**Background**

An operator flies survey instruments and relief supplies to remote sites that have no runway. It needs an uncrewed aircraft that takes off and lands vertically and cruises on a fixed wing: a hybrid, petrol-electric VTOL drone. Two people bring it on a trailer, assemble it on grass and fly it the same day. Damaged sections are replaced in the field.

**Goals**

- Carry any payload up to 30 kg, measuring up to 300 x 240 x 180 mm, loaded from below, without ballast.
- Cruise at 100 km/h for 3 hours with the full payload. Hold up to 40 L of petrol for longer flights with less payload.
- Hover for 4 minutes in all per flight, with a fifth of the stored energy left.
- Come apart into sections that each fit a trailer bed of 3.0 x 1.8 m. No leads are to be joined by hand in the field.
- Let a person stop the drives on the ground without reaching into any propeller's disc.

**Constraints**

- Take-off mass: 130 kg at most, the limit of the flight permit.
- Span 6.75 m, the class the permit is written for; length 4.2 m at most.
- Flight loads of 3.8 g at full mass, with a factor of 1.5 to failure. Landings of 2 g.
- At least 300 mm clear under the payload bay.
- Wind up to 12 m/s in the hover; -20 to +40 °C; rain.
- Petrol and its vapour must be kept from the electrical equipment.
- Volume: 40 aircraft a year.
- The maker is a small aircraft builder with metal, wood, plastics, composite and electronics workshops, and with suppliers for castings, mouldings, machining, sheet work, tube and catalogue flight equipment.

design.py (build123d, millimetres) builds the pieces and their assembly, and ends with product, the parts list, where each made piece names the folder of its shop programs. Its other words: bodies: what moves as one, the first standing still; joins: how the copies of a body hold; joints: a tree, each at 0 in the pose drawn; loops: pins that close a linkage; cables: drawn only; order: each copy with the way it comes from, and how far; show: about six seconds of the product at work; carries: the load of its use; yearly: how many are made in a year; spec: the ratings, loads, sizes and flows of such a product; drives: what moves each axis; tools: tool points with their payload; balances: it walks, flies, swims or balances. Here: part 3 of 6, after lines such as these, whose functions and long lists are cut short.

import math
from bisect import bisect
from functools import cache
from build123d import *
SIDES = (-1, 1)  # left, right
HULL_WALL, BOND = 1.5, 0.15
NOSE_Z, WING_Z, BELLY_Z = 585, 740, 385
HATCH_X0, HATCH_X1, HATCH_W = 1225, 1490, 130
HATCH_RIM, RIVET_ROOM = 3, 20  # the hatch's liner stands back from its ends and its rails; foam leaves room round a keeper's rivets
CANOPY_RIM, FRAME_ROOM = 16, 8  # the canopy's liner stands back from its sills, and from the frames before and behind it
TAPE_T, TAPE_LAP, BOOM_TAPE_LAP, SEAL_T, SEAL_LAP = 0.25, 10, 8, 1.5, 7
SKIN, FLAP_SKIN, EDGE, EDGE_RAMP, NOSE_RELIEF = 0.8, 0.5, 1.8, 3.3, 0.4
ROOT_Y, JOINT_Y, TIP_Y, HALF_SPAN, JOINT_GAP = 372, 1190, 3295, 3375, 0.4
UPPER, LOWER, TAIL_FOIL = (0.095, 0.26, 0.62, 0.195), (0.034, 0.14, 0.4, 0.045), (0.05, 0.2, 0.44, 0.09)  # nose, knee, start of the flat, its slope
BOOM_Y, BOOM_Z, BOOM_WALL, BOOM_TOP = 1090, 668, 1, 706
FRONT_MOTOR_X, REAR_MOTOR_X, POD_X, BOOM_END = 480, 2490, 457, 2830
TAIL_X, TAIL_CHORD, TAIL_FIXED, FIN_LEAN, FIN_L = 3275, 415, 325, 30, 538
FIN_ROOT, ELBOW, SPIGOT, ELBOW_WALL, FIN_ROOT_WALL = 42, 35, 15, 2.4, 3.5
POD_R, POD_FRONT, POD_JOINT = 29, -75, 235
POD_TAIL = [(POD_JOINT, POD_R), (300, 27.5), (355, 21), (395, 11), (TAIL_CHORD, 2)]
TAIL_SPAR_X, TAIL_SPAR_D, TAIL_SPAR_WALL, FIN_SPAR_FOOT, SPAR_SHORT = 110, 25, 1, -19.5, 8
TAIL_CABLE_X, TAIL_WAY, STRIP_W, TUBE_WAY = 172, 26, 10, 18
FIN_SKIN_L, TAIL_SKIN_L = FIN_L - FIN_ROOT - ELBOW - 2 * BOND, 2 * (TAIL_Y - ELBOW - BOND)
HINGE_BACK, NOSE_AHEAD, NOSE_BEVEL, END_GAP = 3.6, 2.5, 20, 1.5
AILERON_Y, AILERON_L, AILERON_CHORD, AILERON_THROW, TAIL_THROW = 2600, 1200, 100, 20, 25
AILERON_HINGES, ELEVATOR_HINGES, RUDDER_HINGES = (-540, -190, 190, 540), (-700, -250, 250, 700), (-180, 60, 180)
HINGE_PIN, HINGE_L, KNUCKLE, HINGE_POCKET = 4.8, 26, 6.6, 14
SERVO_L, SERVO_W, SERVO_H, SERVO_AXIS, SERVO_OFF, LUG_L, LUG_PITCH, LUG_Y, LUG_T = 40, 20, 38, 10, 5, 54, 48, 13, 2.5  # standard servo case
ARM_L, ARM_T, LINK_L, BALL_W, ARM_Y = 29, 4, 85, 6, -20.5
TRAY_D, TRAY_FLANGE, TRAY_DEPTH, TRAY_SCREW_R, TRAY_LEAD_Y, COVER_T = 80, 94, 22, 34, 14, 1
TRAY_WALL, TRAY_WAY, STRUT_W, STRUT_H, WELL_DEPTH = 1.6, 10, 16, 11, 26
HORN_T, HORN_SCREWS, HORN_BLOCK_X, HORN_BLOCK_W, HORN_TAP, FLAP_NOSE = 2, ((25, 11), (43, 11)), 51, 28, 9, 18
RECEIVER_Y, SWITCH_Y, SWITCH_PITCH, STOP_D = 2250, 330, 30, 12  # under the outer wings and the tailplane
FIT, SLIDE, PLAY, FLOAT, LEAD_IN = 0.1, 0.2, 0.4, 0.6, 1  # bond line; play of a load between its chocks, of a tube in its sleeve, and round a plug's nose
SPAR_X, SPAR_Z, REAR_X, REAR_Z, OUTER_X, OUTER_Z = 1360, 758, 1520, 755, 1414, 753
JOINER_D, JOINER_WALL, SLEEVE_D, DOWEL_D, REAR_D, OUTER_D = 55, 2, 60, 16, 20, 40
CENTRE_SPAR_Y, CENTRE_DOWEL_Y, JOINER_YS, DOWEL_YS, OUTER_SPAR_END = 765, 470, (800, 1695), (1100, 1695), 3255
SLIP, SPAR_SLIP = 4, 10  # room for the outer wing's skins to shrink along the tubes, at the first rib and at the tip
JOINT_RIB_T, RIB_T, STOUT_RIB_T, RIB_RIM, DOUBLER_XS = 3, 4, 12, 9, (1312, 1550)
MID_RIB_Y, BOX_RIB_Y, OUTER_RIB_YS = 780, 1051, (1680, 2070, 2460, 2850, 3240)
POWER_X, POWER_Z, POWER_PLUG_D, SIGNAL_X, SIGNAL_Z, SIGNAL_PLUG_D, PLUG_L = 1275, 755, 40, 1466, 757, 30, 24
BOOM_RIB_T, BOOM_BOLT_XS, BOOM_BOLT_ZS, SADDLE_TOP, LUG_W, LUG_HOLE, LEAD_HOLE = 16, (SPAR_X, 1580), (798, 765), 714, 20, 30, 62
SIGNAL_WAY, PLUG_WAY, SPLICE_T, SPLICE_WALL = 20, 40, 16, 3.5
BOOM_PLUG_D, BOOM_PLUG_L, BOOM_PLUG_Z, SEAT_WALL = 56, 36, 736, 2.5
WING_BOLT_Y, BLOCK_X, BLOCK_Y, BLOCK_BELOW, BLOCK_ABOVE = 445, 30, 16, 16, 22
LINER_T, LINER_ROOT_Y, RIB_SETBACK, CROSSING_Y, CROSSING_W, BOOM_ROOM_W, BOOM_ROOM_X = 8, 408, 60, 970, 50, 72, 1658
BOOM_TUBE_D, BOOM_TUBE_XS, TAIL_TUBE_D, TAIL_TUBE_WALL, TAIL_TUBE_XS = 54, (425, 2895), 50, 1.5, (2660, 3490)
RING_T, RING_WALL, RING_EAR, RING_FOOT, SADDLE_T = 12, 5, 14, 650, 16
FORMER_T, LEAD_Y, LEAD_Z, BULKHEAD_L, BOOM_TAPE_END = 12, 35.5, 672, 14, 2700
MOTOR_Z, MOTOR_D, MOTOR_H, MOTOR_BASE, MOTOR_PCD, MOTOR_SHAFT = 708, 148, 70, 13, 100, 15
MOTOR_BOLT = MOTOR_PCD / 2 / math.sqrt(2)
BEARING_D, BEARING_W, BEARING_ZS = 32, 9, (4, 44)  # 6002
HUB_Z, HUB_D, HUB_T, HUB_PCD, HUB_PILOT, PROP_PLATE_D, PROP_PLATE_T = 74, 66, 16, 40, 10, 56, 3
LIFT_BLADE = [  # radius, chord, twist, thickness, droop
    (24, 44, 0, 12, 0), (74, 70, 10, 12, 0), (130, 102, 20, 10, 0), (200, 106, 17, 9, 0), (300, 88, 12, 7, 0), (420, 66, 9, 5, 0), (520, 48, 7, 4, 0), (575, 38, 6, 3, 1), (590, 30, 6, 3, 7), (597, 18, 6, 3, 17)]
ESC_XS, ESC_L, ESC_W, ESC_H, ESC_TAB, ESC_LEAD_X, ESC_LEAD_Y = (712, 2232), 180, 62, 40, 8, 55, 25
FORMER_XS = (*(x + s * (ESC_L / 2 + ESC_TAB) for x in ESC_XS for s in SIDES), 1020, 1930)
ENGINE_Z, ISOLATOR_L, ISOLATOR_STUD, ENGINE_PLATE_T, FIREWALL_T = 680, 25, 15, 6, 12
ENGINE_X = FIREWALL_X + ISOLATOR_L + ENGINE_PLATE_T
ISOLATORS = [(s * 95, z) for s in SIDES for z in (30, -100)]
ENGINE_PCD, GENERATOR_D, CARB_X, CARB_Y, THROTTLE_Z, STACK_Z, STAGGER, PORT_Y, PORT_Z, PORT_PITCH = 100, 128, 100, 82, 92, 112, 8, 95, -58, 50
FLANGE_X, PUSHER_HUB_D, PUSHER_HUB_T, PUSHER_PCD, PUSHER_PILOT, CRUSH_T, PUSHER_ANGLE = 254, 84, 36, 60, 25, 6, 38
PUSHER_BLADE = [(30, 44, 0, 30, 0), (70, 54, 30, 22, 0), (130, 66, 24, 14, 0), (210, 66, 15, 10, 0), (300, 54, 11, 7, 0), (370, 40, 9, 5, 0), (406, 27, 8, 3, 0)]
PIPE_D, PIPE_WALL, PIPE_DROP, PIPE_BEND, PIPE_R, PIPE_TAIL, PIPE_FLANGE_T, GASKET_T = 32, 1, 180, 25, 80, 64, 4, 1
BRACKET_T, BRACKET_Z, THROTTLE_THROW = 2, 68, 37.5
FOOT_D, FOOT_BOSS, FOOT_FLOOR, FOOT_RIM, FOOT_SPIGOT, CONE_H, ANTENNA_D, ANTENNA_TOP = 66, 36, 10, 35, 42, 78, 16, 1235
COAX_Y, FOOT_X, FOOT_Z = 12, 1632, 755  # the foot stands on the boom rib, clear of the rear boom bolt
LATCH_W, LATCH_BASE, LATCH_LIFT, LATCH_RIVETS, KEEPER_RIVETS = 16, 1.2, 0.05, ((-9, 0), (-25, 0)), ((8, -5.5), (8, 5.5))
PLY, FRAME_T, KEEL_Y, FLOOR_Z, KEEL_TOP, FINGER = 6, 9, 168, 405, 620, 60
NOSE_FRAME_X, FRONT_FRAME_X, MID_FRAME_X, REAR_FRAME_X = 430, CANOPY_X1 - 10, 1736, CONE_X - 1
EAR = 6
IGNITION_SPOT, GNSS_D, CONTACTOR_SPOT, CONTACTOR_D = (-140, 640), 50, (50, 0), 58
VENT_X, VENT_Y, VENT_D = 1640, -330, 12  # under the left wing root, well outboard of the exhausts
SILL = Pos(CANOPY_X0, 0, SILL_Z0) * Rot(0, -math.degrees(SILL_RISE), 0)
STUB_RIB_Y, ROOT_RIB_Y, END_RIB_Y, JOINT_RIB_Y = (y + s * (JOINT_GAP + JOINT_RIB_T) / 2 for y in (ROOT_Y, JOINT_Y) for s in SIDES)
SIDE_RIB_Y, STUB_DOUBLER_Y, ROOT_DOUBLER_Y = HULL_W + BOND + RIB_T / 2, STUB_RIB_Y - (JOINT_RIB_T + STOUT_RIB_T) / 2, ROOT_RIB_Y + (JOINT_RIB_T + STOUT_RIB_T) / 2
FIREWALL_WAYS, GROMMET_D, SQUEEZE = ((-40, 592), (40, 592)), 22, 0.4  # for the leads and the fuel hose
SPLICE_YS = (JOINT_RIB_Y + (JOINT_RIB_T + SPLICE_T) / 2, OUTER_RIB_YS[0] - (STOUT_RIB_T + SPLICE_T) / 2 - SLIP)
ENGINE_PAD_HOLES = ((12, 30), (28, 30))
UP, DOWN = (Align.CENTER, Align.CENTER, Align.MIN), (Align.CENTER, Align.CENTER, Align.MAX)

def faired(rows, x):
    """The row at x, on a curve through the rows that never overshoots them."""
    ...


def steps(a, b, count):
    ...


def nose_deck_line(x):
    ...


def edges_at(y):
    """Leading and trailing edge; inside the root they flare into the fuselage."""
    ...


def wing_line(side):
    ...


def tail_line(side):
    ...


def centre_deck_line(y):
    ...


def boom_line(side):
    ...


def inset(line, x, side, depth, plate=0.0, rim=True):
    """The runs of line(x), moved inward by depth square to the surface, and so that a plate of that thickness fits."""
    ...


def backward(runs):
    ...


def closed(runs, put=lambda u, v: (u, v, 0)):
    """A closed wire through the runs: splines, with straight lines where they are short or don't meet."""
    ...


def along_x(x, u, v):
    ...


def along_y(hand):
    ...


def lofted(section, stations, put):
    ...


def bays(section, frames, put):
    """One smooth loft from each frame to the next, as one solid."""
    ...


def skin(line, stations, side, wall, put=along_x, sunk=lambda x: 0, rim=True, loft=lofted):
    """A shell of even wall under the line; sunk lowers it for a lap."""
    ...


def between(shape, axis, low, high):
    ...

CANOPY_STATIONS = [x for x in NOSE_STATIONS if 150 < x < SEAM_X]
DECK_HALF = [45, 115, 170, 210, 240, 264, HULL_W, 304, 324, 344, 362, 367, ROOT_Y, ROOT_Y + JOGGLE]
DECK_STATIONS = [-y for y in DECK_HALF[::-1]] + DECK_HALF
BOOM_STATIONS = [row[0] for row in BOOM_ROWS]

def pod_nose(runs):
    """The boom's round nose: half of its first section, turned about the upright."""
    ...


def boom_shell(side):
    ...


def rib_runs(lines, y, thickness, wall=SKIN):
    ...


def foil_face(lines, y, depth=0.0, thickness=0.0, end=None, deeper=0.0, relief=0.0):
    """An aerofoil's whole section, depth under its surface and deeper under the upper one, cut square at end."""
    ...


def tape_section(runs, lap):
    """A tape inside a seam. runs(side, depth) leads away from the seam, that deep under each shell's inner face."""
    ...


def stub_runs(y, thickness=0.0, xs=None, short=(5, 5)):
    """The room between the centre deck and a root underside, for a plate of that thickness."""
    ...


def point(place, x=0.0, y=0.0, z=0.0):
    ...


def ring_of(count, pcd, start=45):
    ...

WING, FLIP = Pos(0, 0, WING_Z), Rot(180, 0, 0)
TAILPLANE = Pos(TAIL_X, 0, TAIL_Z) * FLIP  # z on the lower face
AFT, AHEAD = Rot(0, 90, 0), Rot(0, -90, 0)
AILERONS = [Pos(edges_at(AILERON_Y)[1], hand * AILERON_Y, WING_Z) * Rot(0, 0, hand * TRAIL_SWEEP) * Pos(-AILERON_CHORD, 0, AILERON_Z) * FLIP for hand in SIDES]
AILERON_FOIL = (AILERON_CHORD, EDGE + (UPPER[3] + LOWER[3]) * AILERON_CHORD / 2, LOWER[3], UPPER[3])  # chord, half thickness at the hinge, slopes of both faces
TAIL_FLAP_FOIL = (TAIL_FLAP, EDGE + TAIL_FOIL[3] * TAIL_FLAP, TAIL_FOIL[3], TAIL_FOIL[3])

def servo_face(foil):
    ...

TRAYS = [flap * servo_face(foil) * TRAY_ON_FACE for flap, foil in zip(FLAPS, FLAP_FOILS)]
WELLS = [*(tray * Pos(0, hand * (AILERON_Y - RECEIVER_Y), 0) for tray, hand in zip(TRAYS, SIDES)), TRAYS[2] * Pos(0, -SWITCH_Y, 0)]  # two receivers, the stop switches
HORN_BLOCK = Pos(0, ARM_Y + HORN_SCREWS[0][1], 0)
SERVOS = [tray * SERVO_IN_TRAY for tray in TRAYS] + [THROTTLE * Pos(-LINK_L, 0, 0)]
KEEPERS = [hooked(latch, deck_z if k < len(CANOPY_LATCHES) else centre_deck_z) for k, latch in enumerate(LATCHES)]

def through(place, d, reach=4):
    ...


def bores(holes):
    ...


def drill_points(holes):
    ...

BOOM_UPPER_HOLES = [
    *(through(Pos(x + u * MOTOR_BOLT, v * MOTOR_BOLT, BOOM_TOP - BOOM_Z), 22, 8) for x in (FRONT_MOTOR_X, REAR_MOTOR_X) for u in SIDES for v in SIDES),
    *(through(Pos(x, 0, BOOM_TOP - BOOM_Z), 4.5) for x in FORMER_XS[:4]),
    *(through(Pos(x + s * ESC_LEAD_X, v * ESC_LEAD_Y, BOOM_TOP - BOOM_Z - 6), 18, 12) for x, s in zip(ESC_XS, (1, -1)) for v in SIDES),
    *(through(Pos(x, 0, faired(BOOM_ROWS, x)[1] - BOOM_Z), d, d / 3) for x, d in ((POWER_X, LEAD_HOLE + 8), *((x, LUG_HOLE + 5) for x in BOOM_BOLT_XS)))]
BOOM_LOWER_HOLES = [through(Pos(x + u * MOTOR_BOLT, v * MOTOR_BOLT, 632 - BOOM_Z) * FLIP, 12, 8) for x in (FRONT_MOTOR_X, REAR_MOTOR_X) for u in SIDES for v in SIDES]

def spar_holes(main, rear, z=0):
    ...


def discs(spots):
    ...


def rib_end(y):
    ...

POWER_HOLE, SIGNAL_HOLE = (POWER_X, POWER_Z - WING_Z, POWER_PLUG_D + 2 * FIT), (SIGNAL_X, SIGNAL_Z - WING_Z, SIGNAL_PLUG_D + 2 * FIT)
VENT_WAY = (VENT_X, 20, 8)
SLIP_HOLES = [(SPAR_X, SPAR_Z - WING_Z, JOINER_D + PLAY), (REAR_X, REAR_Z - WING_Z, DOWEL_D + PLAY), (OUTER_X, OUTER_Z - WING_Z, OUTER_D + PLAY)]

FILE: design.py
def make_bulkhead(bore):
    """A cup that holds half of the tail's connector in a tube of that bore. The boom's cup is pushed home by the tail, plugged to it, which sets its depth and its turn."""
    with BuildPart() as bulkhead:
        Cylinder(bore / 2 - FIT, BULKHEAD_L, align=DOWN)
        chamfer(bulkhead.edges().sort_by(Axis.Z)[0], LEAD_IN)
        with Locations((0, 0, -JOINT_RIB_T)):
            Cylinder(bore / 2 - FIT - SEAT_WALL, BULKHEAD_L, align=DOWN, mode=Mode.SUBTRACT)
        Cylinder(SIGNAL_PLUG_D / 2 + FIT, 2 * BULKHEAD_L, mode=Mode.SUBTRACT)
    return bulkhead.part


def wedge_corners(x0, x1, foil, wall=SKIN):
    """The room between both skins from x0 to x1, in a control surface's frame."""
    _, half, near, far = foil
    half -= wall + 1.2 * FIT
    return [(x0, half - near * x0), (x1, half - near * x1), (x1, far * x1 - half), (x0, far * x0 - half)]


def bevel_end(foil):
    return math.tan(math.radians(NOSE_BEVEL)) * (foil[1] - 1) - NOSE_AHEAD


def hinge_strip(foil, ys, length):
    return wedge_corners(-HINGE_BACK - STRIP_W, -HINGE_BACK, foil), length, [(Pos(1 - HINGE_BACK, y, 0) * AFT, HINGE_PIN + 0.1, STRIP_W + 6) for y in ys]


def flap(foil, ys, length):
    """The nose strip of a control surface, which carries its hinges."""
    pockets = [(Pos(-NOSE_AHEAD - 1, y, 0) * AHEAD, d, depth) for y in ys for d, depth in ((HINGE_POCKET, NOSE_AHEAD + 3.5), (HINGE_PIN + 0.1, NOSE_AHEAD + HINGE_L + 3))]
    return [(-NOSE_AHEAD, 1), *wedge_corners(bevel_end(foil), FLAP_NOSE, foil, FLAP_SKIN), (-NOSE_AHEAD, -1)], length, pockets


STRIP_SIZES = {  # section, length, holes
    "aileron": flap(AILERON_FOIL, AILERON_HINGES, AILERON_L),
    "elevator": flap(TAIL_FLAP_FOIL, ELEVATOR_HINGES, TAIL_SKIN_L - 2 * END_GAP),
    "rudder": flap(TAIL_FLAP_FOIL, RUDDER_HINGES, FIN_SKIN_L - 2 * END_GAP),
    "aileron_spar": hinge_strip(AILERON_FOIL, AILERON_HINGES, AILERON_L + 2 * (END_GAP + RIB_T)),
    "elevator_spar": hinge_strip(TAIL_FLAP_FOIL, ELEVATOR_HINGES, TAIL_SKIN_L - 2 * SPIGOT - 1),
    "rudder_spar": hinge_strip(TAIL_FLAP_FOIL, RUDDER_HINGES, FIN_SKIN_L - 2 * SPIGOT - 1)}


def make_strip(corners, length, holes):
    """A bevelled strip of light wood along y."""
    with BuildPart() as strip:
        with BuildSketch(Plane.XZ):
            Polygon(*corners[::-1], align=None)
        extrude(amount=length / 2, both=True)
        add(drill_points(holes), mode=Mode.SUBTRACT)
        add(bores(holes), mode=Mode.SUBTRACT)
    return strip.part


FLAP_KINDS = {"aileron": AILERON_FOIL, "elevator": TAIL_FLAP_FOIL, "rudder": TAIL_FLAP_FOIL}


def make_flap_skin(kind, horn_side):
    foil = FLAP_KINDS[kind]
    stretch = math.hypot(1, foil[2 if horn_side else 3])
    with BuildPart() as sheet:
        with BuildSketch():
            with Locations((bevel_end(foil) * stretch, 0)):
                Rectangle((foil[0] - bevel_end(foil)) * stretch, STRIP_SIZES[kind][1], align=(Align.MIN, Align.CENTER))
            if horn_side:
                add(discs([(x, ARM_Y + y, 3.4) for x, y in HORN_SCREWS]), mode=Mode.SUBTRACT)
        extrude(amount=-FLAP_SKIN)
    return sheet.part


def horn_block(foil):
    """Section, length and tapped holes of the block that takes a horn's screws; in the thin tail surfaces the rear hole runs through."""
    thick = [2 * (foil[1] - FLAP_SKIN) - (foil[2] + foil[3]) * x for x, _ in HORN_SCREWS]
    threads = [(servo_face(foil) * Pos(x, 0, -FLAP_SKIN), 3, HORN_TAP if t > 1.5 * HORN_TAP else round(t, 1)) for (x, _), t in zip(HORN_SCREWS, thick)]
    return wedge_corners(FLAP_NOSE + FIT, HORN_BLOCK_X, foil, FLAP_SKIN), HORN_BLOCK_W, threads


def make_horn_block(foil):
    corners, length, threads = horn_block(foil)
    return make_strip(corners, length, [hole for place, d, depth in threads for hole in ((place, d, depth), (place, 2.5, depth + 0.8 * d))])


def make_plug(d, socket, length=PLUG_L, flange=True):
    """Half of a connector whose contacts float; z points at its mate, from the joint face."""
    r = d / 2 - 4
    with BuildPart() as plug:
        Cylinder(d / 2, length, align=DOWN)
        if flange:
            with Locations((0, 0, -JOINT_RIB_T)):
                Cylinder(d / 2 + 4, 3, align=DOWN)
        if socket:
            Cylinder(r + FLOAT, 10, align=DOWN, mode=Mode.SUBTRACT)
            Cone(r + FLOAT, r + FLOAT + LEAD_IN, LEAD_IN, align=DOWN, mode=Mode.SUBTRACT)
        else:
            Cylinder(r, 10, align=UP)
            chamfer(plug.edges().sort_by(Axis.Z)[-1], 2 * LEAD_IN)
        with Locations((r, 0, 0)):
            Box(3 + 2 * FLOAT * socket, 3 + 2 * FLOAT * socket, 10 if socket else 7, align=DOWN if socket else UP, mode=Mode.SUBTRACT if socket else Mode.ADD)
    return plug.part


# ---------------------------------------------------------------- tapes, liners and foam cores
# A liner is scored foam sheet with a glass face inside. It is cut to a template, and glued in under vacuum while its skin lies in a cradle that is hollowed to its outside face; the two make a sandwich.
# The inner wing's carbon cloth is laid wet into the skin first, and cures in the same bag.
# A control surface is clamped between flat boards, and its core is poured in from one end.

def make_nose_tape(lines, y0, y1, hand=1):
    """Laps both skins inside the leading edge."""
    section = lambda y: tape_section(lambda side, depth: inset(lines(side), y, side, SKIN + depth)[2][::-1], TAPE_LAP + 2)
    with BuildPart() as tape:
        add(lofted(section, [y0, y1], along_y(hand)))
    return tape.part


def liner_sheet(lines, ys, side, hand=1):
    """Lies in one skin from one station to the other, clear of the nose's tape, and is sanded off to the plane of the seam."""
    def section(y):
        near, far = ([flat, curve[:-4]] for _, flat, curve in (inset(lines(side), y, side, SKIN + FIT + depth) for depth in (0, LINER_T)))
        return near + backward(far)
    return between(lofted(section, ys, along_y(hand)), "z", *(side * FIT / 2, None)[::side])


def room(xs, ys, zs=(-100, 100)):
    return Solid.make_box(*(abs(b - a) for a, b in (xs, ys, zs)), Plane([min(ends) for ends in (xs, ys, zs)]))


def span_bore(x, z, d, y0, y1):
    return along_span(discs([(x, z, d)])[0], y0, y1)


def slot(xs, y, width):
    return room((xs[0] - FIT, xs[1] + FIT), (y - width / 2 - FIT, y + width / 2 + FIT))


def tray_rooms(place, depth, strut):
    rooms = bores([(place * Pos(0, 0, 2), TRAY_D, depth + 2 + FIT), (place * Pos(0, 0, 2), TRAY_FLANGE + 2 * FIT, SKIN + LINER_T + 3)])
    return rooms + [place * room((0, LINK_L + SERVO_AXIS), (ARM_Y - STRUT_W / 2 - FIT, ARM_Y + STRUT_W / 2 + FIT), (-STRUT_H - FIT, 2))] * strut


def make_foam(whole, rooms):
    with BuildPart() as foam:
        add(whole)
        for cut in rooms:
            add(cut, mode=Mode.SUBTRACT)
    return foam.part


def make_inner_liner(hand, side):
    return make_foam(liner_sheet(wing_line, (LINER_ROOT_Y, END_RIB_Y - JOINT_RIB_T / 2 - FIT), side, hand), [
        *(slot((0, rib_end(y)), hand * y, t) for y, t in ((MID_RIB_Y, PLY), (BOX_RIB_Y, STOUT_RIB_T))), slot((0, BOOM_ROOM_X), hand * BOOM_Y, BOOM_ROOM_W),
        *(span_bore(*hole, 0, hand * JOINT_Y) for hole in spar_holes(SLEEVE_D, REAR_D, WING_Z)),
        slot((POWER_X, SIGNAL_X), hand * CROSSING_Y, CROSSING_W) if side > 0 else slot([REAR_X + s * BLOCK_X / 2 for s in SIDES], hand * WING_BOLT_Y, BLOCK_Y)])


def make_canopy_liner():
    """Keeps the canopy's sides down on their seal against the suction over the hump; its rear half has no latch."""
    sheet = skin(nose_deck_line, CANOPY_STATIONS, 1, LINER_T, along_x, lambda x: HULL_WALL + FIT, rim=False, loft=bays)
    with BuildPart() as liner:
        add(between(sheet, "x", NOSE_FRAME_X + PLY / 2 + FRAME_ROOM, FRONT_FRAME_X - FRAME_T / 2 - FRAME_ROOM))
        split(bisect_by=Plane(SILL).offset(CANOPY_RIM))
    return liner.part


def make_hatch_liner():
    """Keeps the hatch's sides down on their rails against the suction over the wing; the latches hold only its middle."""
    half = HATCH_W - FRAME_T / 2 - HATCH_RIM
    sheet = skin(centre_deck_line, [y for y in DECK_STATIONS if abs(y) <= DECK_HALF[2]], 1, LINER_T, along_y(1), lambda y: HULL_WALL + FIT, rim=False, loft=bays)
    return make_foam(sheet & room((HATCH_X0 + HATCH_RIM, HATCH_X1 - HATCH_RIM), (-half, half)),
                     bores([through(WING.inverse() * keeper * Pos(KEEPER_RIVETS[0][0], 0), RIVET_ROOM, 2 * LINER_T) for keeper in KEEPERS[4:6]]))


def make_stub_core(hand):
    """Poured between side rib and stub rib round waxed cores for the leads; it backs deck and underside, and joins their edges."""
    ys = steps(SIDE_RIB_Y + RIB_T / 2 + FIT, STUB_RIB_Y - JOINT_RIB_T / 2 - FIT, 6)
    ways = spar_holes(JOINER_D, DOWEL_D, WING_Z) + [(*hole[:2], hole[2] + 10) for hole in (POWER_HOLE, SIGNAL_HOLE)]
    return make_foam(lofted(stub_runs, ys, along_y(hand)), [
        *(span_bore(*hole, 0, hand * ROOT_Y) for hole in ways), slot(DOUBLER_XS, hand * (STUB_DOUBLER_Y + 1), STOUT_RIB_T + 2),
        *bores([through(WING.inverse() * keeper * Pos(KEEPER_RIVETS[0][0], 0), RIVET_ROOM, 6) for keeper in KEEPERS[7 + hand:9 + hand]]),
        *[room((VENT_X - VENT_D, VENT_X + VENT_D), (VENT_Y - VENT_D, 0), (-30, VENT_WAY[1] + VENT_WAY[2]))] * (hand < 0)])


def outer_tube_rooms(hand):
    return [span_bore(*hole, 0, hand * end) for hole, end in zip(SLIP_HOLES, (JOINER_YS[1] + SLIP, DOWEL_YS[1] + SLIP, OUTER_SPAR_END + SPAR_SLIP))]


def make_middle_liner(hand, side):
    return make_foam(liner_sheet(wing_line, (SPLICE_YS[0] + SPLICE_T / 2 + FIT, SPLICE_YS[1] - SPLICE_T / 2 - SLIP), side, hand), outer_tube_rooms(hand))


def make_outer_liner(hand, side):
    tray, well, aileron = (WING.inverse() * places[hand > 0] for places in (TRAYS, WELLS, AILERONS))
    return make_foam(liner_sheet(wing_line, (OUTER_RIB_YS[0] + STOUT_RIB_T / 2 + FIT, TIP_Y - SPIGOT - 2 * FIT), side, hand), [
        *(slot((edges_at(y)[0] + RIB_SETBACK, rib_end(y) + 2), hand * y, RIB_T) for y in OUTER_RIB_YS[1:]), *outer_tube_rooms(hand),
        aileron * slot((-HINGE_BACK - STRIP_W, 2 * AILERON_CHORD), 0, STRIP_SIZES["aileron_spar"][1]), *(aileron * hole for hole in bores(STRIP_SIZES["aileron_spar"][2])),
        *tray_rooms(tray, TRAY_DEPTH, True), *tray_rooms(well, WELL_DEPTH, False)])


def make_tail_liner(length, rib_ys, spar, side, wells=()):
    half, hinge = length / 2 - SPIGOT - 2 * FIT, Pos(TAIL_FIXED + HINGE_BACK, 0, 0)
    tray, *wells = (TAILPLANE.inverse() * place for place in (TRAYS[2], *wells))
    return make_foam(between(liner_sheet(tail_line, (-half, half), side), "x", None, TAIL_FIXED - STRIP_W - FIT), [
        *(slot((RIB_SETBACK, TAIL_CHORD), y, RIB_T) for y in rib_ys), *(hinge * hole for hole in bores(STRIP_SIZES[spar][2])),
        *tray_rooms(tray, TRAY_DEPTH, True), *(cut for well in wells for cut in tray_rooms(well, WELL_DEPTH, False))])


def make_flap_core(kind):
    foil, (_, length, holes) = FLAP_KINDS[kind], STRIP_SIZES[kind]
    return make_foam(make_strip(wedge_corners(FLAP_NOSE + FIT, foil[0], foil, FLAP_SKIN), length, holes[1::2]), [HORN_BLOCK * slot((0, HORN_BLOCK_X), 0, HORN_BLOCK_W)])


# ---------------------------------------------------------------- servos and links

def make_servo_case():
    with BuildPart() as case:
        with Locations((SERVO_AXIS - SERVO_L / 2, SERVO_OFF, 0)):
            Box(SERVO_L, SERVO_H, SERVO_W, align=(Align.CENTER, Align.MIN, Align.CENTER))
        fillet(case.edges().filter_by(Axis.Y), 1.5)
        with BuildSketch(Plane.XZ.offset(-LUG_Y)):
            with Locations((SERVO_AXIS - SERVO_L / 2, 0)):
                Rectangle(LUG_L, SERVO_W - 2)
                with GridLocations(LUG_PITCH, 0, 2, 1):
                    Circle(1.7, mode=Mode.SUBTRACT)
        extrude(amount=-LUG_T)
        with Locations(Plane.XZ.offset(-SERVO_OFF)):
            Cylinder(6.5, 2, align=UP)
            Cylinder(3.05, 12, mode=Mode.SUBTRACT)
        with Locations(Plane.XZ.offset(-SERVO_OFF - 6)):
            Cylinder(5.05, 2.1, align=UP, mode=Mode.SUBTRACT)
    return case.part


def make_lever():
    with BuildSketch(Plane.XZ) as lever:
        with BuildLine():
            CenterArc((0, 0), 6, 180, 180)
            CenterArc((0, ARM_L), 4, 0, 180)
            Line((6, 0), (4, ARM_L))
            Line((-6, 0), (-4, ARM_L))
        make_face()
        with Locations((0, ARM_L)):
            Circle(1.54, mode=Mode.SUBTRACT)
    return lever.sketch


def make_servo_arm():
    with BuildPart() as arm:
        extrude(make_lever(), amount=ARM_T / 2, both=True)
        with Locations(Plane.XZ):
            Cylinder(3, SERVO_OFF + 5.95, align=DOWN)
        with Locations(Plane.XZ.offset(-SERVO_OFF - 5.95)):
            Cylinder(5, 2, align=UP)
    return arm.part


def make_pushrod():
    with BuildPart() as rod:
        with Locations((LINK_L / 2, 0, 0)):
            Cylinder(1.5, LINK_L - 10, rotation=(0, 90, 0))
            Cylinder(2.8, 10, rotation=(0, 90, 0))
        with Locations((11, 0, 0), (LINK_L - 11, 0, 0)):
            Cylinder(2.6, 16, rotation=(0, 90, 0))
        with Locations(Plane.XZ), Locations((0, 0), (LINK_L, 0)):
            Cylinder(4.5, BALL_W - 0.1)
            Cylinder(1.54, BALL_W, mode=Mode.SUBTRACT)
    return rod.part


TRAY_LEAD_HOLES = [(Pos(-SERVO_L / 2, TRAY_LEAD_Y, -SERVO_W / 2) * AFT, TRAY_WAY, TRAY_D / 2)]  # a servo plug passes

def make_servo_tray():
    """Its strut reaches the hinge spar, and takes the pushrod's thrust there."""
    lug_y, case_y, reach = ARM_Y + LUG_Y, ARM_Y + SERVO_OFF, LINK_L + SERVO_AXIS - HINGE_BACK - STRIP_W - FIT
    with BuildPart() as tray:
        Cylinder(TRAY_D / 2 - FIT, TRAY_DEPTH, align=DOWN)
        with Locations((0, 0, -SKIN - FIT)):
            Cylinder(TRAY_FLANGE / 2, 1.5, align=DOWN)
        with BuildSketch(Plane.XZ.offset(-ARM_Y)):
            Polygon((0, -SKIN - FIT), (0, -STRUT_H), (reach + LOWER[3] * STRUT_H, -STRUT_H), (reach, -SKIN - FIT), align=None)
        extrude(amount=STRUT_W / 2, both=True)
        with BuildSketch():
            Circle(TRAY_D / 2 - FIT - TRAY_WALL)
            with Locations((0, case_y + SERVO_H / 2)):
                Rectangle(SERVO_L + 4, SERVO_H + 4, mode=Mode.SUBTRACT)
            with Locations((0, lug_y + LUG_T / 2)):
                Rectangle(TRAY_D, LUG_T + 4, mode=Mode.SUBTRACT)
            with PolarLocations(TRAY_SCREW_R + 2, 4):
                SlotOverall(12, 8, mode=Mode.SUBTRACT)
            with Locations((0, case_y + SERVO_H / 2)):
                Rectangle(SERVO_L + 2 * FIT, SERVO_H + 2 * FIT)
            with Locations((0, lug_y + LUG_T / 2)):
                Rectangle(LUG_L + 1, LUG_T + 2 * FIT)
            with Locations((SERVO_AXIS, case_y)):
                Rectangle(15, 8)
        extrude(amount=-SERVO_W, mode=Mode.SUBTRACT)
        with PolarLocations(TRAY_SCREW_R, 4):
            Hole(1.15, 11)
        with Locations((-SERVO_L / 2, TRAY_LEAD_Y, 0)):
            Box(8, TRAY_WAY, SERVO_W - 3, align=DOWN, mode=Mode.SUBTRACT)  # the servo's lead drops into this slot
        add(bores(TRAY_LEAD_HOLES), mode=Mode.SUBTRACT)
    return tray.part


def make_well():
    """Takes a receiver, or the stop switches, behind a cover."""
    with BuildPart() as well:
        Cylinder(TRAY_D / 2 - FIT, WELL_DEPTH, align=DOWN)
        with Locations((0, 0, -SKIN - FIT)):
            Cylinder(TRAY_FLANGE / 2, 1.5, align=DOWN)
        with BuildSketch():
            Circle(TRAY_D / 2 - FIT - TRAY_WALL)
            with PolarLocations(TRAY_SCREW_R + 2, 4):
                SlotOverall(12, 8, mode=Mode.SUBTRACT)
        extrude(amount=TRAY_WALL - WELL_DEPTH, mode=Mode.SUBTRACT)
        with PolarLocations(TRAY_SCREW_R, 4):
            Hole(1.15, 11)
        add(bores(TRAY_LEAD_HOLES), mode=Mode.SUBTRACT)
    return well.part


def make_cover(holes=()):
    """Without holes of its own it has the slot for a servo's arm."""
    with BuildPart() as cover:
        with BuildSketch():
            Circle(TRAY_D / 2 - 0.5)
            with PolarLocations(TRAY_SCREW_R, 4):
                Circle(1.6, mode=Mode.SUBTRACT)
            if holes:
                add(discs(holes), mode=Mode.SUBTRACT)
            else:
                with Locations((SERVO_AXIS, ARM_Y)):
                    SlotOverall(32, ARM_T + 3, mode=Mode.SUBTRACT)
        extrude(amount=COVER_T)
    return cover.part


RECEIVER_EARS, SWITCH_SPOTS = ring_of(2, GNSS_D + 2 * EAR), [(0, s * SWITCH_PITCH / 2) for s in SIDES]


def make_receiver_cover():
    return make_cover([(*point(ear)[:2], 3.4) for ear in RECEIVER_EARS])


def make_switch_cover():
    return make_cover([(*spot, STOP_D + 0.2) for spot in SWITCH_SPOTS])


def angle_section(t, leg, height, radius):
    """An angle bent from sheet: the upright from y = 0 to t, the foot on z = 0 toward +y."""
    with BuildSketch(Plane.YZ) as section:
        Polygon((0, 0), (leg, 0), (leg, t), (t, t), (t, height), (0, height), align=None)
        fillet(section.vertices().group_by(Axis.X)[0].sort_by(Axis.Y)[0], radius + t)
        fillet(section.vertices().sort_by_distance((t, t, 0))[0], radius)
    return section.sketch


HORN_PIN_Z = ARM_L - SERVO_W / 2
HORN_CORNERS = [(4, 0), (49, 0), (49, 7), (3, HORN_PIN_Z + 5), (-5, HORN_PIN_Z + 5), (-5, HORN_PIN_Z - 5), (4, 7)]
HORN_LEG = 19


def make_horn():
    with BuildPart() as horn:
        extrude(Pos(-10, -ARM_T / 2, 0) * angle_section(HORN_T, HORN_LEG, 30, HORN_T), amount=65, dir=(1, 0, 0))
        with BuildSketch(Plane.XZ):
            Polygon(*HORN_CORNERS, align=None)
            with Locations((0, HORN_PIN_Z)):
                Circle(1.6, mode=Mode.SUBTRACT)
        extrude(amount=40, both=True, mode=Mode.INTERSECT)
        with Locations(*HORN_SCREWS):
            Cylinder(1.6, 3 * HORN_T, mode=Mode.SUBTRACT)
    return horn.part


def make_hinge_fork():
    with BuildPart() as fork:
        with Locations(AHEAD):
            Cylinder(HINGE_PIN / 2, HINGE_BACK + STRIP_W + 1, align=UP)
        with Locations(Plane.XZ):
            Cylinder(KNUCKLE / 2, 6)
            Cylinder(KNUCKLE / 2 + 0.1, 2.1, mode=Mode.SUBTRACT)
            Cylinder(0.9, 6)
    return fork.part


def make_hinge_blade():
    with BuildPart() as blade:
        with Locations(Pos(KNUCKLE / 2 + 0.5, 0, 0) * AFT):
            Cylinder(HINGE_PIN / 2, HINGE_L - KNUCKLE / 2 - 0.5, align=UP)
        Box(KNUCKLE, 2, 3.6, align=(Align.MIN, Align.CENTER, Align.CENTER))
        with Locations(Plane.XZ):
            Cylinder(KNUCKLE / 2, 2)
            Cylinder(0.94, 2, mode=Mode.SUBTRACT)
    return blade.part


# ---------------------------------------------------------------- booms and lift units

def make_boom_upper():
    with BuildPart() as shell:
        add(boom_shell(1))
        add(bores(BOOM_UPPER_HOLES), mode=Mode.SUBTRACT)
    return shell.part


def make_boom_lower():
    with BuildPart() as shell:
        add(boom_shell(-1))
        add(bores(BOOM_LOWER_HOLES), mode=Mode.SUBTRACT)
    return shell.part


def make_boom_tape():
    """Laps both shells inside their seam, down both sides and round the nose."""
    section = lambda x: tape_section(lambda side, depth: inset(boom_line(side), x, side, BOOM_WALL + depth)[0], BOOM_TAPE_LAP)
    stations = [x for x in BOOM_STATIONS if x <= BOOM_TAPE_END]
    sides = [bays(section, stations, lambda x, u, v: Vector(x, hand * u, v)) for hand in SIDES]
    with BuildPart() as tape:
        add(pod_nose(section(POD_X)).fuse(*sides, glue=True))
    return tape.part


# Rings, saddles, formers and the plug's seat are bonded to the tube in a jig that holds the rings by the motors' bolt holes and the saddles by their threads
RING_BORE = BOOM_TUBE_D + 2 * FIT
RING_HOLES = [(Pos(s * MOTOR_BOLT, MOTOR_Z - BOOM_Z, 0) * Rot(-90, 0, 0), 6.6, MOTOR_Z - RING_FOOT + 3) for s in SIDES]


def make_motor_ring_outline():
    with BuildSketch() as outline:
        Circle(RING_BORE / 2 + RING_WALL)
        with Locations(*((s * MOTOR_BOLT, RING_FOOT - BOOM_Z) for s in SIDES)):
            Rectangle(RING_EAR, MOTOR_Z - RING_FOOT, align=(Align.CENTER, Align.MIN))
        with Locations((0, RING_FOOT - BOOM_Z)):
            Rectangle(2 * MOTOR_BOLT, BOOM_Z - RING_FOOT, align=(Align.CENTER, Align.MIN))
        fillet([v for v in outline.vertices() if abs(math.hypot(v.X, v.Y) - RING_BORE / 2 - RING_WALL) < 0.01 and abs(v.Y) > 1], 5)
    return outline.sketch


def make_motor_ring():
    with BuildPart() as ring:
        extrude(make_motor_ring_outline(), amount=RING_T / 2, both=True)
        Cylinder(RING_BORE / 2, RING_T, mode=Mode.SUBTRACT)
        add(bores(RING_HOLES), mode=Mode.SUBTRACT)
    return ring.part


SADDLE_THREADS = [(Pos(0, SADDLE_TOP - BOOM_Z, 0) * Rot(-90, 0, 0), 8, SADDLE_TOP - BOOM_Z - RING_BORE / 2 + 1)]


def make_saddle_outline():
    with BuildSketch() as outline:
        Circle(RING_BORE / 2 + 3.5)
        Rectangle(LUG_W, SADDLE_TOP - BOOM_Z, align=(Align.CENTER, Align.MIN))
        fillet([v for v in outline.vertices() if 1 < v.Y < RING_BORE / 2 + 4], 6)
    return outline.sketch


def make_saddle():
    with BuildPart() as saddle:
        extrude(make_saddle_outline(), amount=SADDLE_T / 2, both=True)
        Cylinder(RING_BORE / 2, SADDLE_T, mode=Mode.SUBTRACT)
        add(bores(SADDLE_THREADS), mode=Mode.SUBTRACT)
    return saddle.part


def make_former():
    with BuildPart() as former:
        with BuildSketch():
            add(Face(closed(rib_runs(boom_line, FORMER_XS[1], 0, BOOM_WALL))))
            Circle(RING_BORE / 2, mode=Mode.SUBTRACT)
            with Locations(*((s * (LEAD_Y + 5), LEAD_Z - BOOM_Z) for s in SIDES)):
                RectangleRounded(22, 26, 4, mode=Mode.SUBTRACT)
        extrude(amount=FORMER_T / 2, both=True)
        with Locations(Rot(-90, 0, 0)):
            Cylinder(1.7, BOOM_TOP - BOOM_Z, align=UP, mode=Mode.SUBTRACT)
    return former.part


def make_motor_base():
    with BuildPart() as base:
        Cylinder(MOTOR_D / 2 - 1, MOTOR_BASE, align=UP)
        chamfer(base.edges().sort_by(Axis.Z)[0], 2)
        Cylinder(21, BEARING_ZS[1] + BEARING_W, align=UP)
        Cylinder(BEARING_D / 2 - 2, MOTOR_H, align=UP, mode=Mode.SUBTRACT)
        Cylinder(BEARING_D / 2, BEARING_ZS[0] + BEARING_W, align=UP, mode=Mode.SUBTRACT)
        with Locations((0, 0, BEARING_ZS[1])):
            Cylinder(BEARING_D / 2, BEARING_W, align=UP, mode=Mode.SUBTRACT)
        with Locations(*ring_of(4, MOTOR_PCD)):
            Cylinder(3, MOTOR_BASE, align=UP, mode=Mode.SUBTRACT)
        with Locations(*ring_of(4, 96, 0)):
            Cylinder(17, MOTOR_BASE, align=UP, mode=Mode.SUBTRACT)
    return base.part


def make_motor_stator():
    with BuildPart() as stator:
        with BuildSketch(Plane.XY.offset(20)):
            Circle(44)
            with PolarLocations(52, 24):
                Rectangle(20, 10)
            with PolarLocations(62.5, 24):
                Rectangle(2.4, 14)
            Circle(21, mode=Mode.SUBTRACT)
            with PolarLocations(32, 6):
                Circle(7, mode=Mode.SUBTRACT)
        extrude(amount=32)
    return stator.part


def make_motor_bearing():
    with BuildPart() as bearing:
        Cylinder(BEARING_D / 2, BEARING_W, align=UP)
        Cylinder(MOTOR_SHAFT / 2, BEARING_W, align=UP, mode=Mode.SUBTRACT)
    return bearing.part


def make_motor_bell():
    r, shaft, seat = MOTOR_D / 2, MOTOR_SHAFT / 2 - 0.03, BEARING_ZS[1] + BEARING_W + 0.05
    with BuildPart() as bell:
        with BuildSketch(Plane.XZ):
            Polygon((0, 1), (10, 1), (10, BEARING_ZS[0] - 0.05), (shaft, BEARING_ZS[0] - 0.05), (shaft, seat), (10, seat), (10, 58), (28, 58), (34, 63), (r - 5, 61), (r - 5, MOTOR_BASE + 1), (r, MOTOR_BASE + 1),
                    (r, MOTOR_H - 5), (r - 4, MOTOR_H - 1), (28, MOTOR_H), (28, HUB_Z), (HUB_PILOT / 2 - 0.03, HUB_Z), (HUB_PILOT / 2 - 0.03, HUB_Z + HUB_T), (0, HUB_Z + HUB_T), align=None)
        revolve(axis=Axis.Z)
        with Locations((0, 0, 20)), PolarLocations(r - 7, 28):
            Box(4.6, 11, 32, align=UP)
        with Locations((0, 0, MOTOR_H)), PolarLocations(50, 8):
            Cylinder(13, 24, mode=Mode.SUBTRACT)
        with Locations(*(Pos(0, 0, HUB_Z) * p for p in ring_of(4, HUB_PCD))):
            Cylinder(2.5, 14, align=DOWN, mode=Mode.SUBTRACT)
    return bell.part


def blade(rows, hand, z):
    """One blade along +x, lofted through its sections."""
    def section(r):
        chord, twist, thick, droop = faired(rows, r)
        c, s = math.cos(math.radians(twist)), math.sin(math.radians(twist))
        shape = [(-0.58, 0.06), (-0.3, 0.36), (0.05, 0.55), (0.3, 0.42), (0.42, 0), (0.3, -0.36), (0.05, -0.42), (-0.3, -0.26), (-0.58, -0.06)]
        return [[(hand * (u * chord * c - v * thick * s), z - droop + u * chord * s + v * thick * c) for u, v in shape]]
    root, length = rows[0][0], rows[-1][0] - rows[0][0]
    return lofted(section, [root + length * (0.2 * t + 0.8 * t * t * (3 - 2 * t)) for t in steps(0, 1, 24)], along_x)


def make_propeller(rows, hand, hub_d, hub_t, pilot, bolts, bolt_d):
    one = blade(rows, hand, hub_t / 2)
    with BuildPart() as propeller:
        Cylinder(hub_d / 2, hub_t, align=UP)
        add([one, one.rotate(Axis.Z, 180)])
        Cylinder(pilot / 2, hub_t, align=UP, mode=Mode.SUBTRACT)
        with Locations(*bolts):
            Cylinder(bolt_d / 2, hub_t, align=UP, mode=Mode.SUBTRACT)
    return propeller.part


def make_lift_propeller(hand):
    return make_propeller(LIFT_BLADE, hand, HUB_D, HUB_T, HUB_PILOT, ring_of(4, HUB_PCD), 5.2)


def make_clamp_plate(d, thickness, bore, bolts, hole):
    with BuildPart() as plate:
        with BuildSketch():
            Circle(d / 2)
            Circle(bore / 2, mode=Mode.SUBTRACT)
            with Locations(*bolts):
                Circle(hole / 2, mode=Mode.SUBTRACT)
        extrude(amount=thickness)
    return plate.part


def make_propeller_plate():
    return make_clamp_plate(PROP_PLATE_D, PROP_PLATE_T, HUB_PILOT + 1, ring_of(4, HUB_PCD), 5.5)


def make_controller():
    with BuildPart() as box:
        with BuildSketch(Plane.XZ):
            Polygon((-ESC_L / 2, 0), (ESC_L / 2, 0), (ESC_L / 2, ESC_H - 16), (ESC_L / 2 - 14, ESC_H), (-ESC_L / 2 + 14, ESC_H), (-ESC_L / 2, ESC_H - 10), align=None)
        extrude(amount=ESC_W / 2, both=True)
        chamfer(box.faces().sort_by(Axis.Z)[-1].edges().filter_by(Axis.X), 5)
        with Locations((-14, 0, ESC_H)), GridLocations(18, 0, 7, 1):
            Box(9, ESC_W, 9, align=DOWN, mode=Mode.SUBTRACT)
        with BuildSketch():
            SlotCenterToCenter(ESC_L + 2 * ESC_TAB, 14)
            with GridLocations(ESC_L + 2 * ESC_TAB, 0, 2, 1):
                Circle(2.25, mode=Mode.SUBTRACT)
        extrude(amount=3)
    return box.part


# ---------------------------------------------------------------- tail

def make_tail_skin(length, holes=()):
    with BuildPart() as panel:
        add(between(skin(tail_line(1), [-length / 2, length / 2], 1, SKIN, along_y(1)), "x", None, TAIL_FIXED))
        if holes:
            add(bores(holes), mode=Mode.SUBTRACT)
    return panel.part


def make_tail_rib():
    with BuildPart() as rib:
        with BuildSketch():
            add(between(foil_face(tail_line, 0, SKIN + FIT, 0, TAIL_FIXED - STRIP_W - FIT), "x", RIB_SETBACK, None))
            add(discs([(TAIL_SPAR_X, 0, TAIL_SPAR_D + 2 * FIT), (TAIL_CABLE_X, 0, TAIL_WAY), (220, 0, 20), (262, 0, 14)]), mode=Mode.SUBTRACT)
        extrude(amount=RIB_T / 2, both=True)
    return rib.part


def make_tail_rooms(end, wall):
    """What is hollow in a printed tail fitting: a room each side of the spar's socket, and the socket."""
    with BuildSketch() as rooms:
        add(foil_face(tail_line, 0, wall, 0, end - wall))
        with Locations((TAIL_SPAR_X, 0)):
            Rectangle(8, 80, mode=Mode.SUBTRACT)
            Circle(TAIL_SPAR_D / 2 + 4, mode=Mode.SUBTRACT)
            Circle(TAIL_SPAR_D / 2 + FIT)
    return rooms.sketch


def along_span(face, y0, y1):
    return Solid.extrude(Plane.XZ.offset(-y0) * face, (0, y1 - y0, 0))


def mitred(leg):
    """Two legs that meet at the tail's corner; y = 0 halves it."""
    half = between(leg.rotate(Axis.X, -(90 - FIN_LEAN) / 2), "y", 0, None)
    return [half, half.mirror(Plane.XZ)]


def make_elbow():
    leg = along_span(foil_face(tail_line, 0, 0, 0, TAIL_FIXED), -40, ELBOW) + along_span(foil_face(tail_line, 0, SKIN + FIT, 0, TAIL_FIXED), ELBOW - 1, ELBOW + SPIGOT)
    with BuildPart() as elbow:
        add(mitred(leg.cut(*(along_span(hollow, -50, 60) for hollow in make_tail_rooms(TAIL_FIXED, ELBOW_WALL).faces()))))
    return elbow.part


def trailing_wedge(x, end=TAIL_CHORD, wall=0.0):
    front, rear = (EDGE + TAIL_FOIL[3] * (TAIL_CHORD - u) - wall for u in (x, end))
    return Face(Wire.make_polygon([(x, -front), (end, -rear), (end, rear), (x, front)]))


def make_elbow_tail():
    with BuildPart() as tail:
        add(mitred(along_span(trailing_wedge(TAIL_FIXED), -30, ELBOW)))
    return tail.part


def make_fin_root():
    with BuildPart() as root:
        with BuildSketch():
            with BuildLine():
                Polyline((POD_FRONT + 20, POD_R), (POD_JOINT, POD_R), (POD_JOINT, 0), (POD_FRONT, 0), (POD_FRONT, POD_R - 2.5))
                TangentArc((POD_FRONT + 20, POD_R), (POD_FRONT, POD_R - 2.5), tangent=(-1, 0))
            make_face()
        revolve(axis=Axis.X)
        add(along_span(foil_face(tail_line, 0, 0, 0, POD_JOINT), 0, FIN_ROOT))
        add(along_span(foil_face(tail_line, 0, SKIN + FIT, 0, POD_JOINT), FIN_ROOT - 1, FIN_ROOT + SPIGOT))
        add([along_span(hollow, POD_R + 1 if abs(hollow.center().X - TAIL_SPAR_X) > 5 else 0, FIN_ROOT + SPIGOT) for hollow in make_tail_rooms(POD_JOINT, FIN_ROOT_WALL).faces()], mode=Mode.SUBTRACT)
        with Locations(Pos(TAIL_TUBE_XS[1] - TAIL_X, 0, 0) * AHEAD):
            Cylinder(TAIL_TUBE_D / 2 + FIT, 400, align=UP, mode=Mode.SUBTRACT)
        with Locations(Pos(POD_JOINT, 0, 0) * AHEAD):
            Cylinder(TAIL_TUBE_D / 2 - 2, 30, align=UP, mode=Mode.SUBTRACT)
        with Locations(Pos(TAIL_CABLE_X, 0, 0) * Rot(-90, 0, 0)):
            Cylinder(TUBE_WAY / 2, FIN_ROOT, align=UP, mode=Mode.SUBTRACT)
    return root.part


def make_fin_heel():
    with BuildPart() as heel:
        with BuildSketch():
            with BuildLine():
                Spline(*POD_TAIL, tangents=((1, 0), (1, -0.55)))
                Polyline(POD_TAIL[-1], (TAIL_CHORD, 0), (POD_JOINT, 0), POD_TAIL[0])
            make_face()
        revolve(axis=Axis.X)
        add(along_span(trailing_wedge(POD_JOINT), 0.5, FIN_ROOT))
        with Locations(Pos(POD_JOINT, 0, 0) * AHEAD):
            Cylinder(TAIL_TUBE_D / 2 - 2 - FIT, SPIGOT, align=UP)
        with Locations(Pos(POD_JOINT - SPIGOT, 0, 0) * AFT):
            Cone(TAIL_TUBE_D / 2 - 4, 17, 140, align=UP, mode=Mode.SUBTRACT)
        add(along_span(trailing_wedge(POD_JOINT + ELBOW_WALL, TAIL_CHORD - 35, ELBOW_WALL), 3, FIN_ROOT - ELBOW_WALL), mode=Mode.SUBTRACT)
    return heel.part


# ---------------------------------------------------------------- engine

def make_engine():
    """Opposed twin two-stroke with its starter-generator; x runs aft from the mounting face."""
    with BuildPart() as engine:
        with BuildSketch():
            Polygon((0, 0), (FLANGE_X - 16, 0), (FLANGE_X - 16, 24), (205, 28), (165, 44), (48, 44), (44, GENERATOR_D / 2 - 8), (38, GENERATOR_D / 2), (0, GENERATOR_D / 2), align=None)
        revolve(axis=Axis.X)
        with BuildSketch(Plane.YZ.offset(50)):
            RectangleRounded(92, 100, 18)
        extrude(amount=104)
        with Locations((20, ENGINE_PAD_HOLES[0][1], 45)):
            Box(34, 20, BRACKET_Z - 45, align=UP)
        for hand in SIDES:
            barrel = Plane((CARB_X + hand * STAGGER, 0, 0), (1, 0, 0), (0, hand, 0))
            with Locations(barrel):
                Cylinder(38, 166, align=UP)
                with Locations((0, 0, 166)):
                    Cylinder(9, 14, align=UP)
                    Cylinder(6, 30, align=UP)
            for k in range(10):
                with BuildSketch(barrel.offset(62 + 11 * k)):
                    RectangleRounded(min(92 + 4 * k, 108), min(92 + 4 * k, 104), 24)
                extrude(amount=3)
            with Locations((CARB_X, hand * CARB_Y, 30)):
                Cylinder(17.5, STACK_Z - 30, align=UP)
            with Locations((CARB_X, hand * CARB_Y, THROTTLE_Z - 6)):
                Box(46, 42, 36)
            with Locations((CARB_X + 23, hand * CARB_Y, THROTTLE_Z - 8)):
                Cylinder(15, 10, rotation=(0, 90, 0))
            with Locations((CARB_X + hand * STAGGER, hand * PORT_Y, PORT_Z)):
                Box(PORT_PITCH + 16, 40, 30, align=UP)
                Cylinder(PIPE_D / 2 - PIPE_WALL, 24, align=UP, mode=Mode.SUBTRACT)
                with GridLocations(PORT_PITCH, 0, 2, 1):
                    Cylinder(3, 16, align=UP, mode=Mode.SUBTRACT)
        with Locations(Pos(CARB_X, 0, THROTTLE_Z) * Rot(90, 0, 0)):
            Cylinder(3.04, 2 * CARB_Y + 50, mode=Mode.SUBTRACT)
        with Locations(*(AFT * p for p in ring_of(4, ENGINE_PCD))):
            Cylinder(4, 18, align=UP, mode=Mode.SUBTRACT)
        with Locations(*((x, y, BRACKET_Z) for x, y in ENGINE_PAD_HOLES)):
            Cylinder(2, 10, align=DOWN, mode=Mode.SUBTRACT)
        with Locations(Pos(60, 0, 0) * AFT):
            Cylinder(12.53, FLANGE_X, align=UP, mode=Mode.SUBTRACT)
            Cylinder(36.05, 84.1, align=UP, mode=Mode.SUBTRACT)
    return engine.part


def make_crankshaft():
    with BuildPart() as crank:
        with BuildSketch(Plane.XZ):
            Polygon((0, 60.05), (36, 60.05), (36, 78), (12.5, 78), (12.5, 126), (36, 126), (36, 144.05), (12.5, 144.05), (12.5, FLANGE_X - 15), (PUSHER_HUB_D / 2, FLANGE_X - 15), (PUSHER_HUB_D / 2, FLANGE_X),
                    (PUSHER_PILOT / 2 - 0.03, FLANGE_X), (PUSHER_PILOT / 2 - 0.03, FLANGE_X + 20), (0, FLANGE_X + 20), align=None)
        revolve(axis=Axis.Z)
        with Locations(*(Pos(0, 0, FLANGE_X) * p for p in ring_of(6, PUSHER_PCD, 0))):
            Cylinder(4, 15, align=DOWN, mode=Mode.SUBTRACT)
    return crank.part


def make_intake_stack():
    with BuildPart() as stack:
        with BuildSketch(Plane.XZ):
            with BuildLine():
                Polyline((33, 54), (33, 60), (28, 60))
                RadiusArc((28, 60), (15, 44), -18)
                Polyline((15, 44), (15, 0), (21, 0), (21, 42))
                RadiusArc((21, 42), (33, 54), 12)
            make_face()
        revolve(axis=Axis.Z)
    return stack.part


def make_throttle_shaft():
    with BuildPart() as shaft:
        extrude(make_lever(), amount=ARM_T / 2, both=True)
        with Locations(Plane.XZ):
            Cylinder(3, 2 * CARB_Y + 44)
            Cylinder(5, 2 * CARB_Y - 42.1)
    return shaft.part


def make_pusher():
    """Its thrust is along z, so it sits with z toward the engine."""
    return make_propeller(PUSHER_BLADE, -1, PUSHER_HUB_D, PUSHER_HUB_T, PUSHER_PILOT, ring_of(6, PUSHER_PCD, 0), 8.2)


def make_crush_plate():
    return make_clamp_plate(PUSHER_HUB_D, CRUSH_T, PUSHER_PILOT + 1, ring_of(6, PUSHER_PCD, 0), 8.5)


def make_engine_plate():
    with BuildPart() as plate:
        with BuildSketch():
            with Locations((0, sum(z for _, z in ISOLATORS[:2]) / 2)):
                RectangleRounded(2 * ISOLATORS[-1][0] + 36, ISOLATORS[0][1] - ISOLATORS[1][1] + 36, 18)
            Circle(GENERATOR_D / 2)
            Circle(34, mode=Mode.SUBTRACT)
            with Locations((0, -88)):
                SlotOverall(140, 34, mode=Mode.SUBTRACT)
            with Locations(*((s * 84, -35) for s in SIDES)):
                SlotOverall(76, 32, rotation=90, mode=Mode.SUBTRACT)
            with Locations(*ISOLATORS, *ring_of(4, ENGINE_PCD)):
                Circle(4.25, mode=Mode.SUBTRACT)
        extrude(amount=ENGINE_PLATE_T)
    return plate.part


def make_isolator():
    with BuildPart() as isolator:
        Cylinder(15, ISOLATOR_L, align=UP)
        Cylinder(4, ISOLATOR_STUD, align=DOWN)
        with Locations((0, 0, ISOLATOR_L)):
            Cylinder(4, 9, align=DOWN, mode=Mode.SUBTRACT)
    return isolator.part


def make_grommet(d, bore, length):
    with BuildPart() as grommet:
        Cylinder((d + SQUEEZE) / 2, length, align=UP)
        Cylinder(d / 2 + 3, 2, align=DOWN)
        Cylinder(bore / 2, 2 * length, mode=Mode.SUBTRACT)
    return grommet.part


def make_exhaust_flange(thickness=PIPE_FLANGE_T, bore=PIPE_D + 2 * FIT):
    with BuildPart() as flange:
        with BuildSketch():
            RectangleRounded(PORT_PITCH + 18, PIPE_D + 12, 10)
            Circle(bore / 2, mode=Mode.SUBTRACT)
            with GridLocations(PORT_PITCH, 0, 2, 1):
                Circle(3.3, mode=Mode.SUBTRACT)
        extrude(amount=-thickness)
    return flange.part


def make_exhaust_pipe():
    with BuildPart() as pipe:
        with BuildLine(Plane.YZ) as path:
            down = Line((0, 0), (0, -PIPE_DROP))
            bend = JernArc(down @ 1, down % 1, PIPE_R, PIPE_BEND)
            Line(bend @ 1, bend @ 1 + (bend % 1) * PIPE_TAIL)
        with BuildSketch():
            Circle(PIPE_D / 2)
            Circle(PIPE_D / 2 - PIPE_WALL, mode=Mode.SUBTRACT)
        sweep(path=path.line)
    return pipe.part


BRACKET_LEG, BRACKET_H, BRACKET_L = 24, THROTTLE_Z - BRACKET_Z + SERVO_W / 2 + 6, LUG_L + 8
BRACKET = SERVOS[-1] * Pos(SERVO_AXIS - SERVO_L / 2, LUG_Y + LUG_T, BRACKET_Z - THROTTLE_Z)
BRACKET_HOLES = [(x - BRACKET.position.X + ENGINE_X, y - LUG_Y - LUG_T) for x, y in ENGINE_PAD_HOLES]


def make_throttle_bracket():
    with BuildPart() as bracket:
        extrude(angle_section(BRACKET_T, BRACKET_LEG, BRACKET_H, BRACKET_T), amount=BRACKET_L / 2, both=True)
        with BuildSketch(Plane.XZ):
            with Locations((0, THROTTLE_Z - BRACKET_Z)):
                Rectangle(SERVO_L + 0.6, SERVO_W + 0.6)
                with GridLocations(LUG_PITCH, 0, 2, 1):
                    Circle(1.7)
        extrude(amount=-BRACKET_T, mode=Mode.SUBTRACT)
        with Locations(*BRACKET_HOLES):
            Cylinder(2.25, 3 * BRACKET_T, mode=Mode.SUBTRACT)
    return bracket.part


# ---------------------------------------------------------------- antennas and latches

SPIGOT_H, FOOT_BORE, FOOT_HOLE, CONE_BORE_DEPTH, STUD_D, STUD_L = 14, 32, 8.5, 50, 12, 24
FOOT_PROFILE = [(FOOT_BOSS / 2 - 0.5, 0), (FOOT_BOSS / 2, 0.5), (FOOT_BOSS / 2, 16), (FOOT_D / 2, 21), (FOOT_D / 2, 26), (26, FOOT_RIM), (FOOT_SPIGOT / 2 - 0.03, FOOT_RIM),
                (FOOT_SPIGOT / 2 - 0.03, FOOT_RIM + SPIGOT_H - 1), (FOOT_SPIGOT / 2 - 1.03, FOOT_RIM + SPIGOT_H)]
CONE_PROFILE = [(26, 0), (26, 14), (20, CONE_BORE_DEPTH), (15, CONE_H - 2), (13, CONE_H)]
CONE_SEAT = [(FOOT_SPIGOT / 2 + 0.5, 0), (FOOT_SPIGOT / 2, 0.5), (FOOT_SPIGOT / 2, SPIGOT_H + 1), (FOOT_BORE / 2, SPIGOT_H + 1)]
CONE_SCREW = Pos(0, 0, SPIGOT_H / 2) * Rot(90, 0, 0)  # faces outboard, clear of the wing's hump
CONE_HOLES = [(CONE_SCREW * Pos(0, 0, CONE_PROFILE[0][0]), 4.5, 8)]
FOOT_HOLES = [(Pos(0, COAX_Y, 0) * FLIP, 5, FOOT_FLOOR + 3)]
FOOT_THREADS = [(Pos(0, 0, FOOT_RIM) * CONE_SCREW * Pos(0, 0, FOOT_SPIGOT / 2), 4, 6)]


def make_antenna_foot():
    with BuildPart() as foot:
        with BuildSketch(Plane.XZ):
            Polygon((FOOT_HOLE / 2, 0), *FOOT_PROFILE, (FOOT_BORE / 2, FOOT_RIM + SPIGOT_H), (FOOT_BORE / 2, FOOT_FLOOR), (FOOT_HOLE / 2, FOOT_FLOOR), align=None)
        revolve(axis=Axis.Z)
        add(bores(FOOT_HOLES + FOOT_THREADS), mode=Mode.SUBTRACT)
    return foot.part


def make_antenna_cone():
    with BuildPart() as cone:
        with BuildSketch(Plane.XZ):
            Polygon(*CONE_PROFILE, (STUD_D / 2, CONE_H), (STUD_D / 2, CONE_BORE_DEPTH), (FOOT_BORE / 2, CONE_BORE_DEPTH), *CONE_SEAT[::-1], align=None)
        revolve(axis=Axis.Z)
        add(bores(CONE_HOLES), mode=Mode.SUBTRACT)
    return cone.part
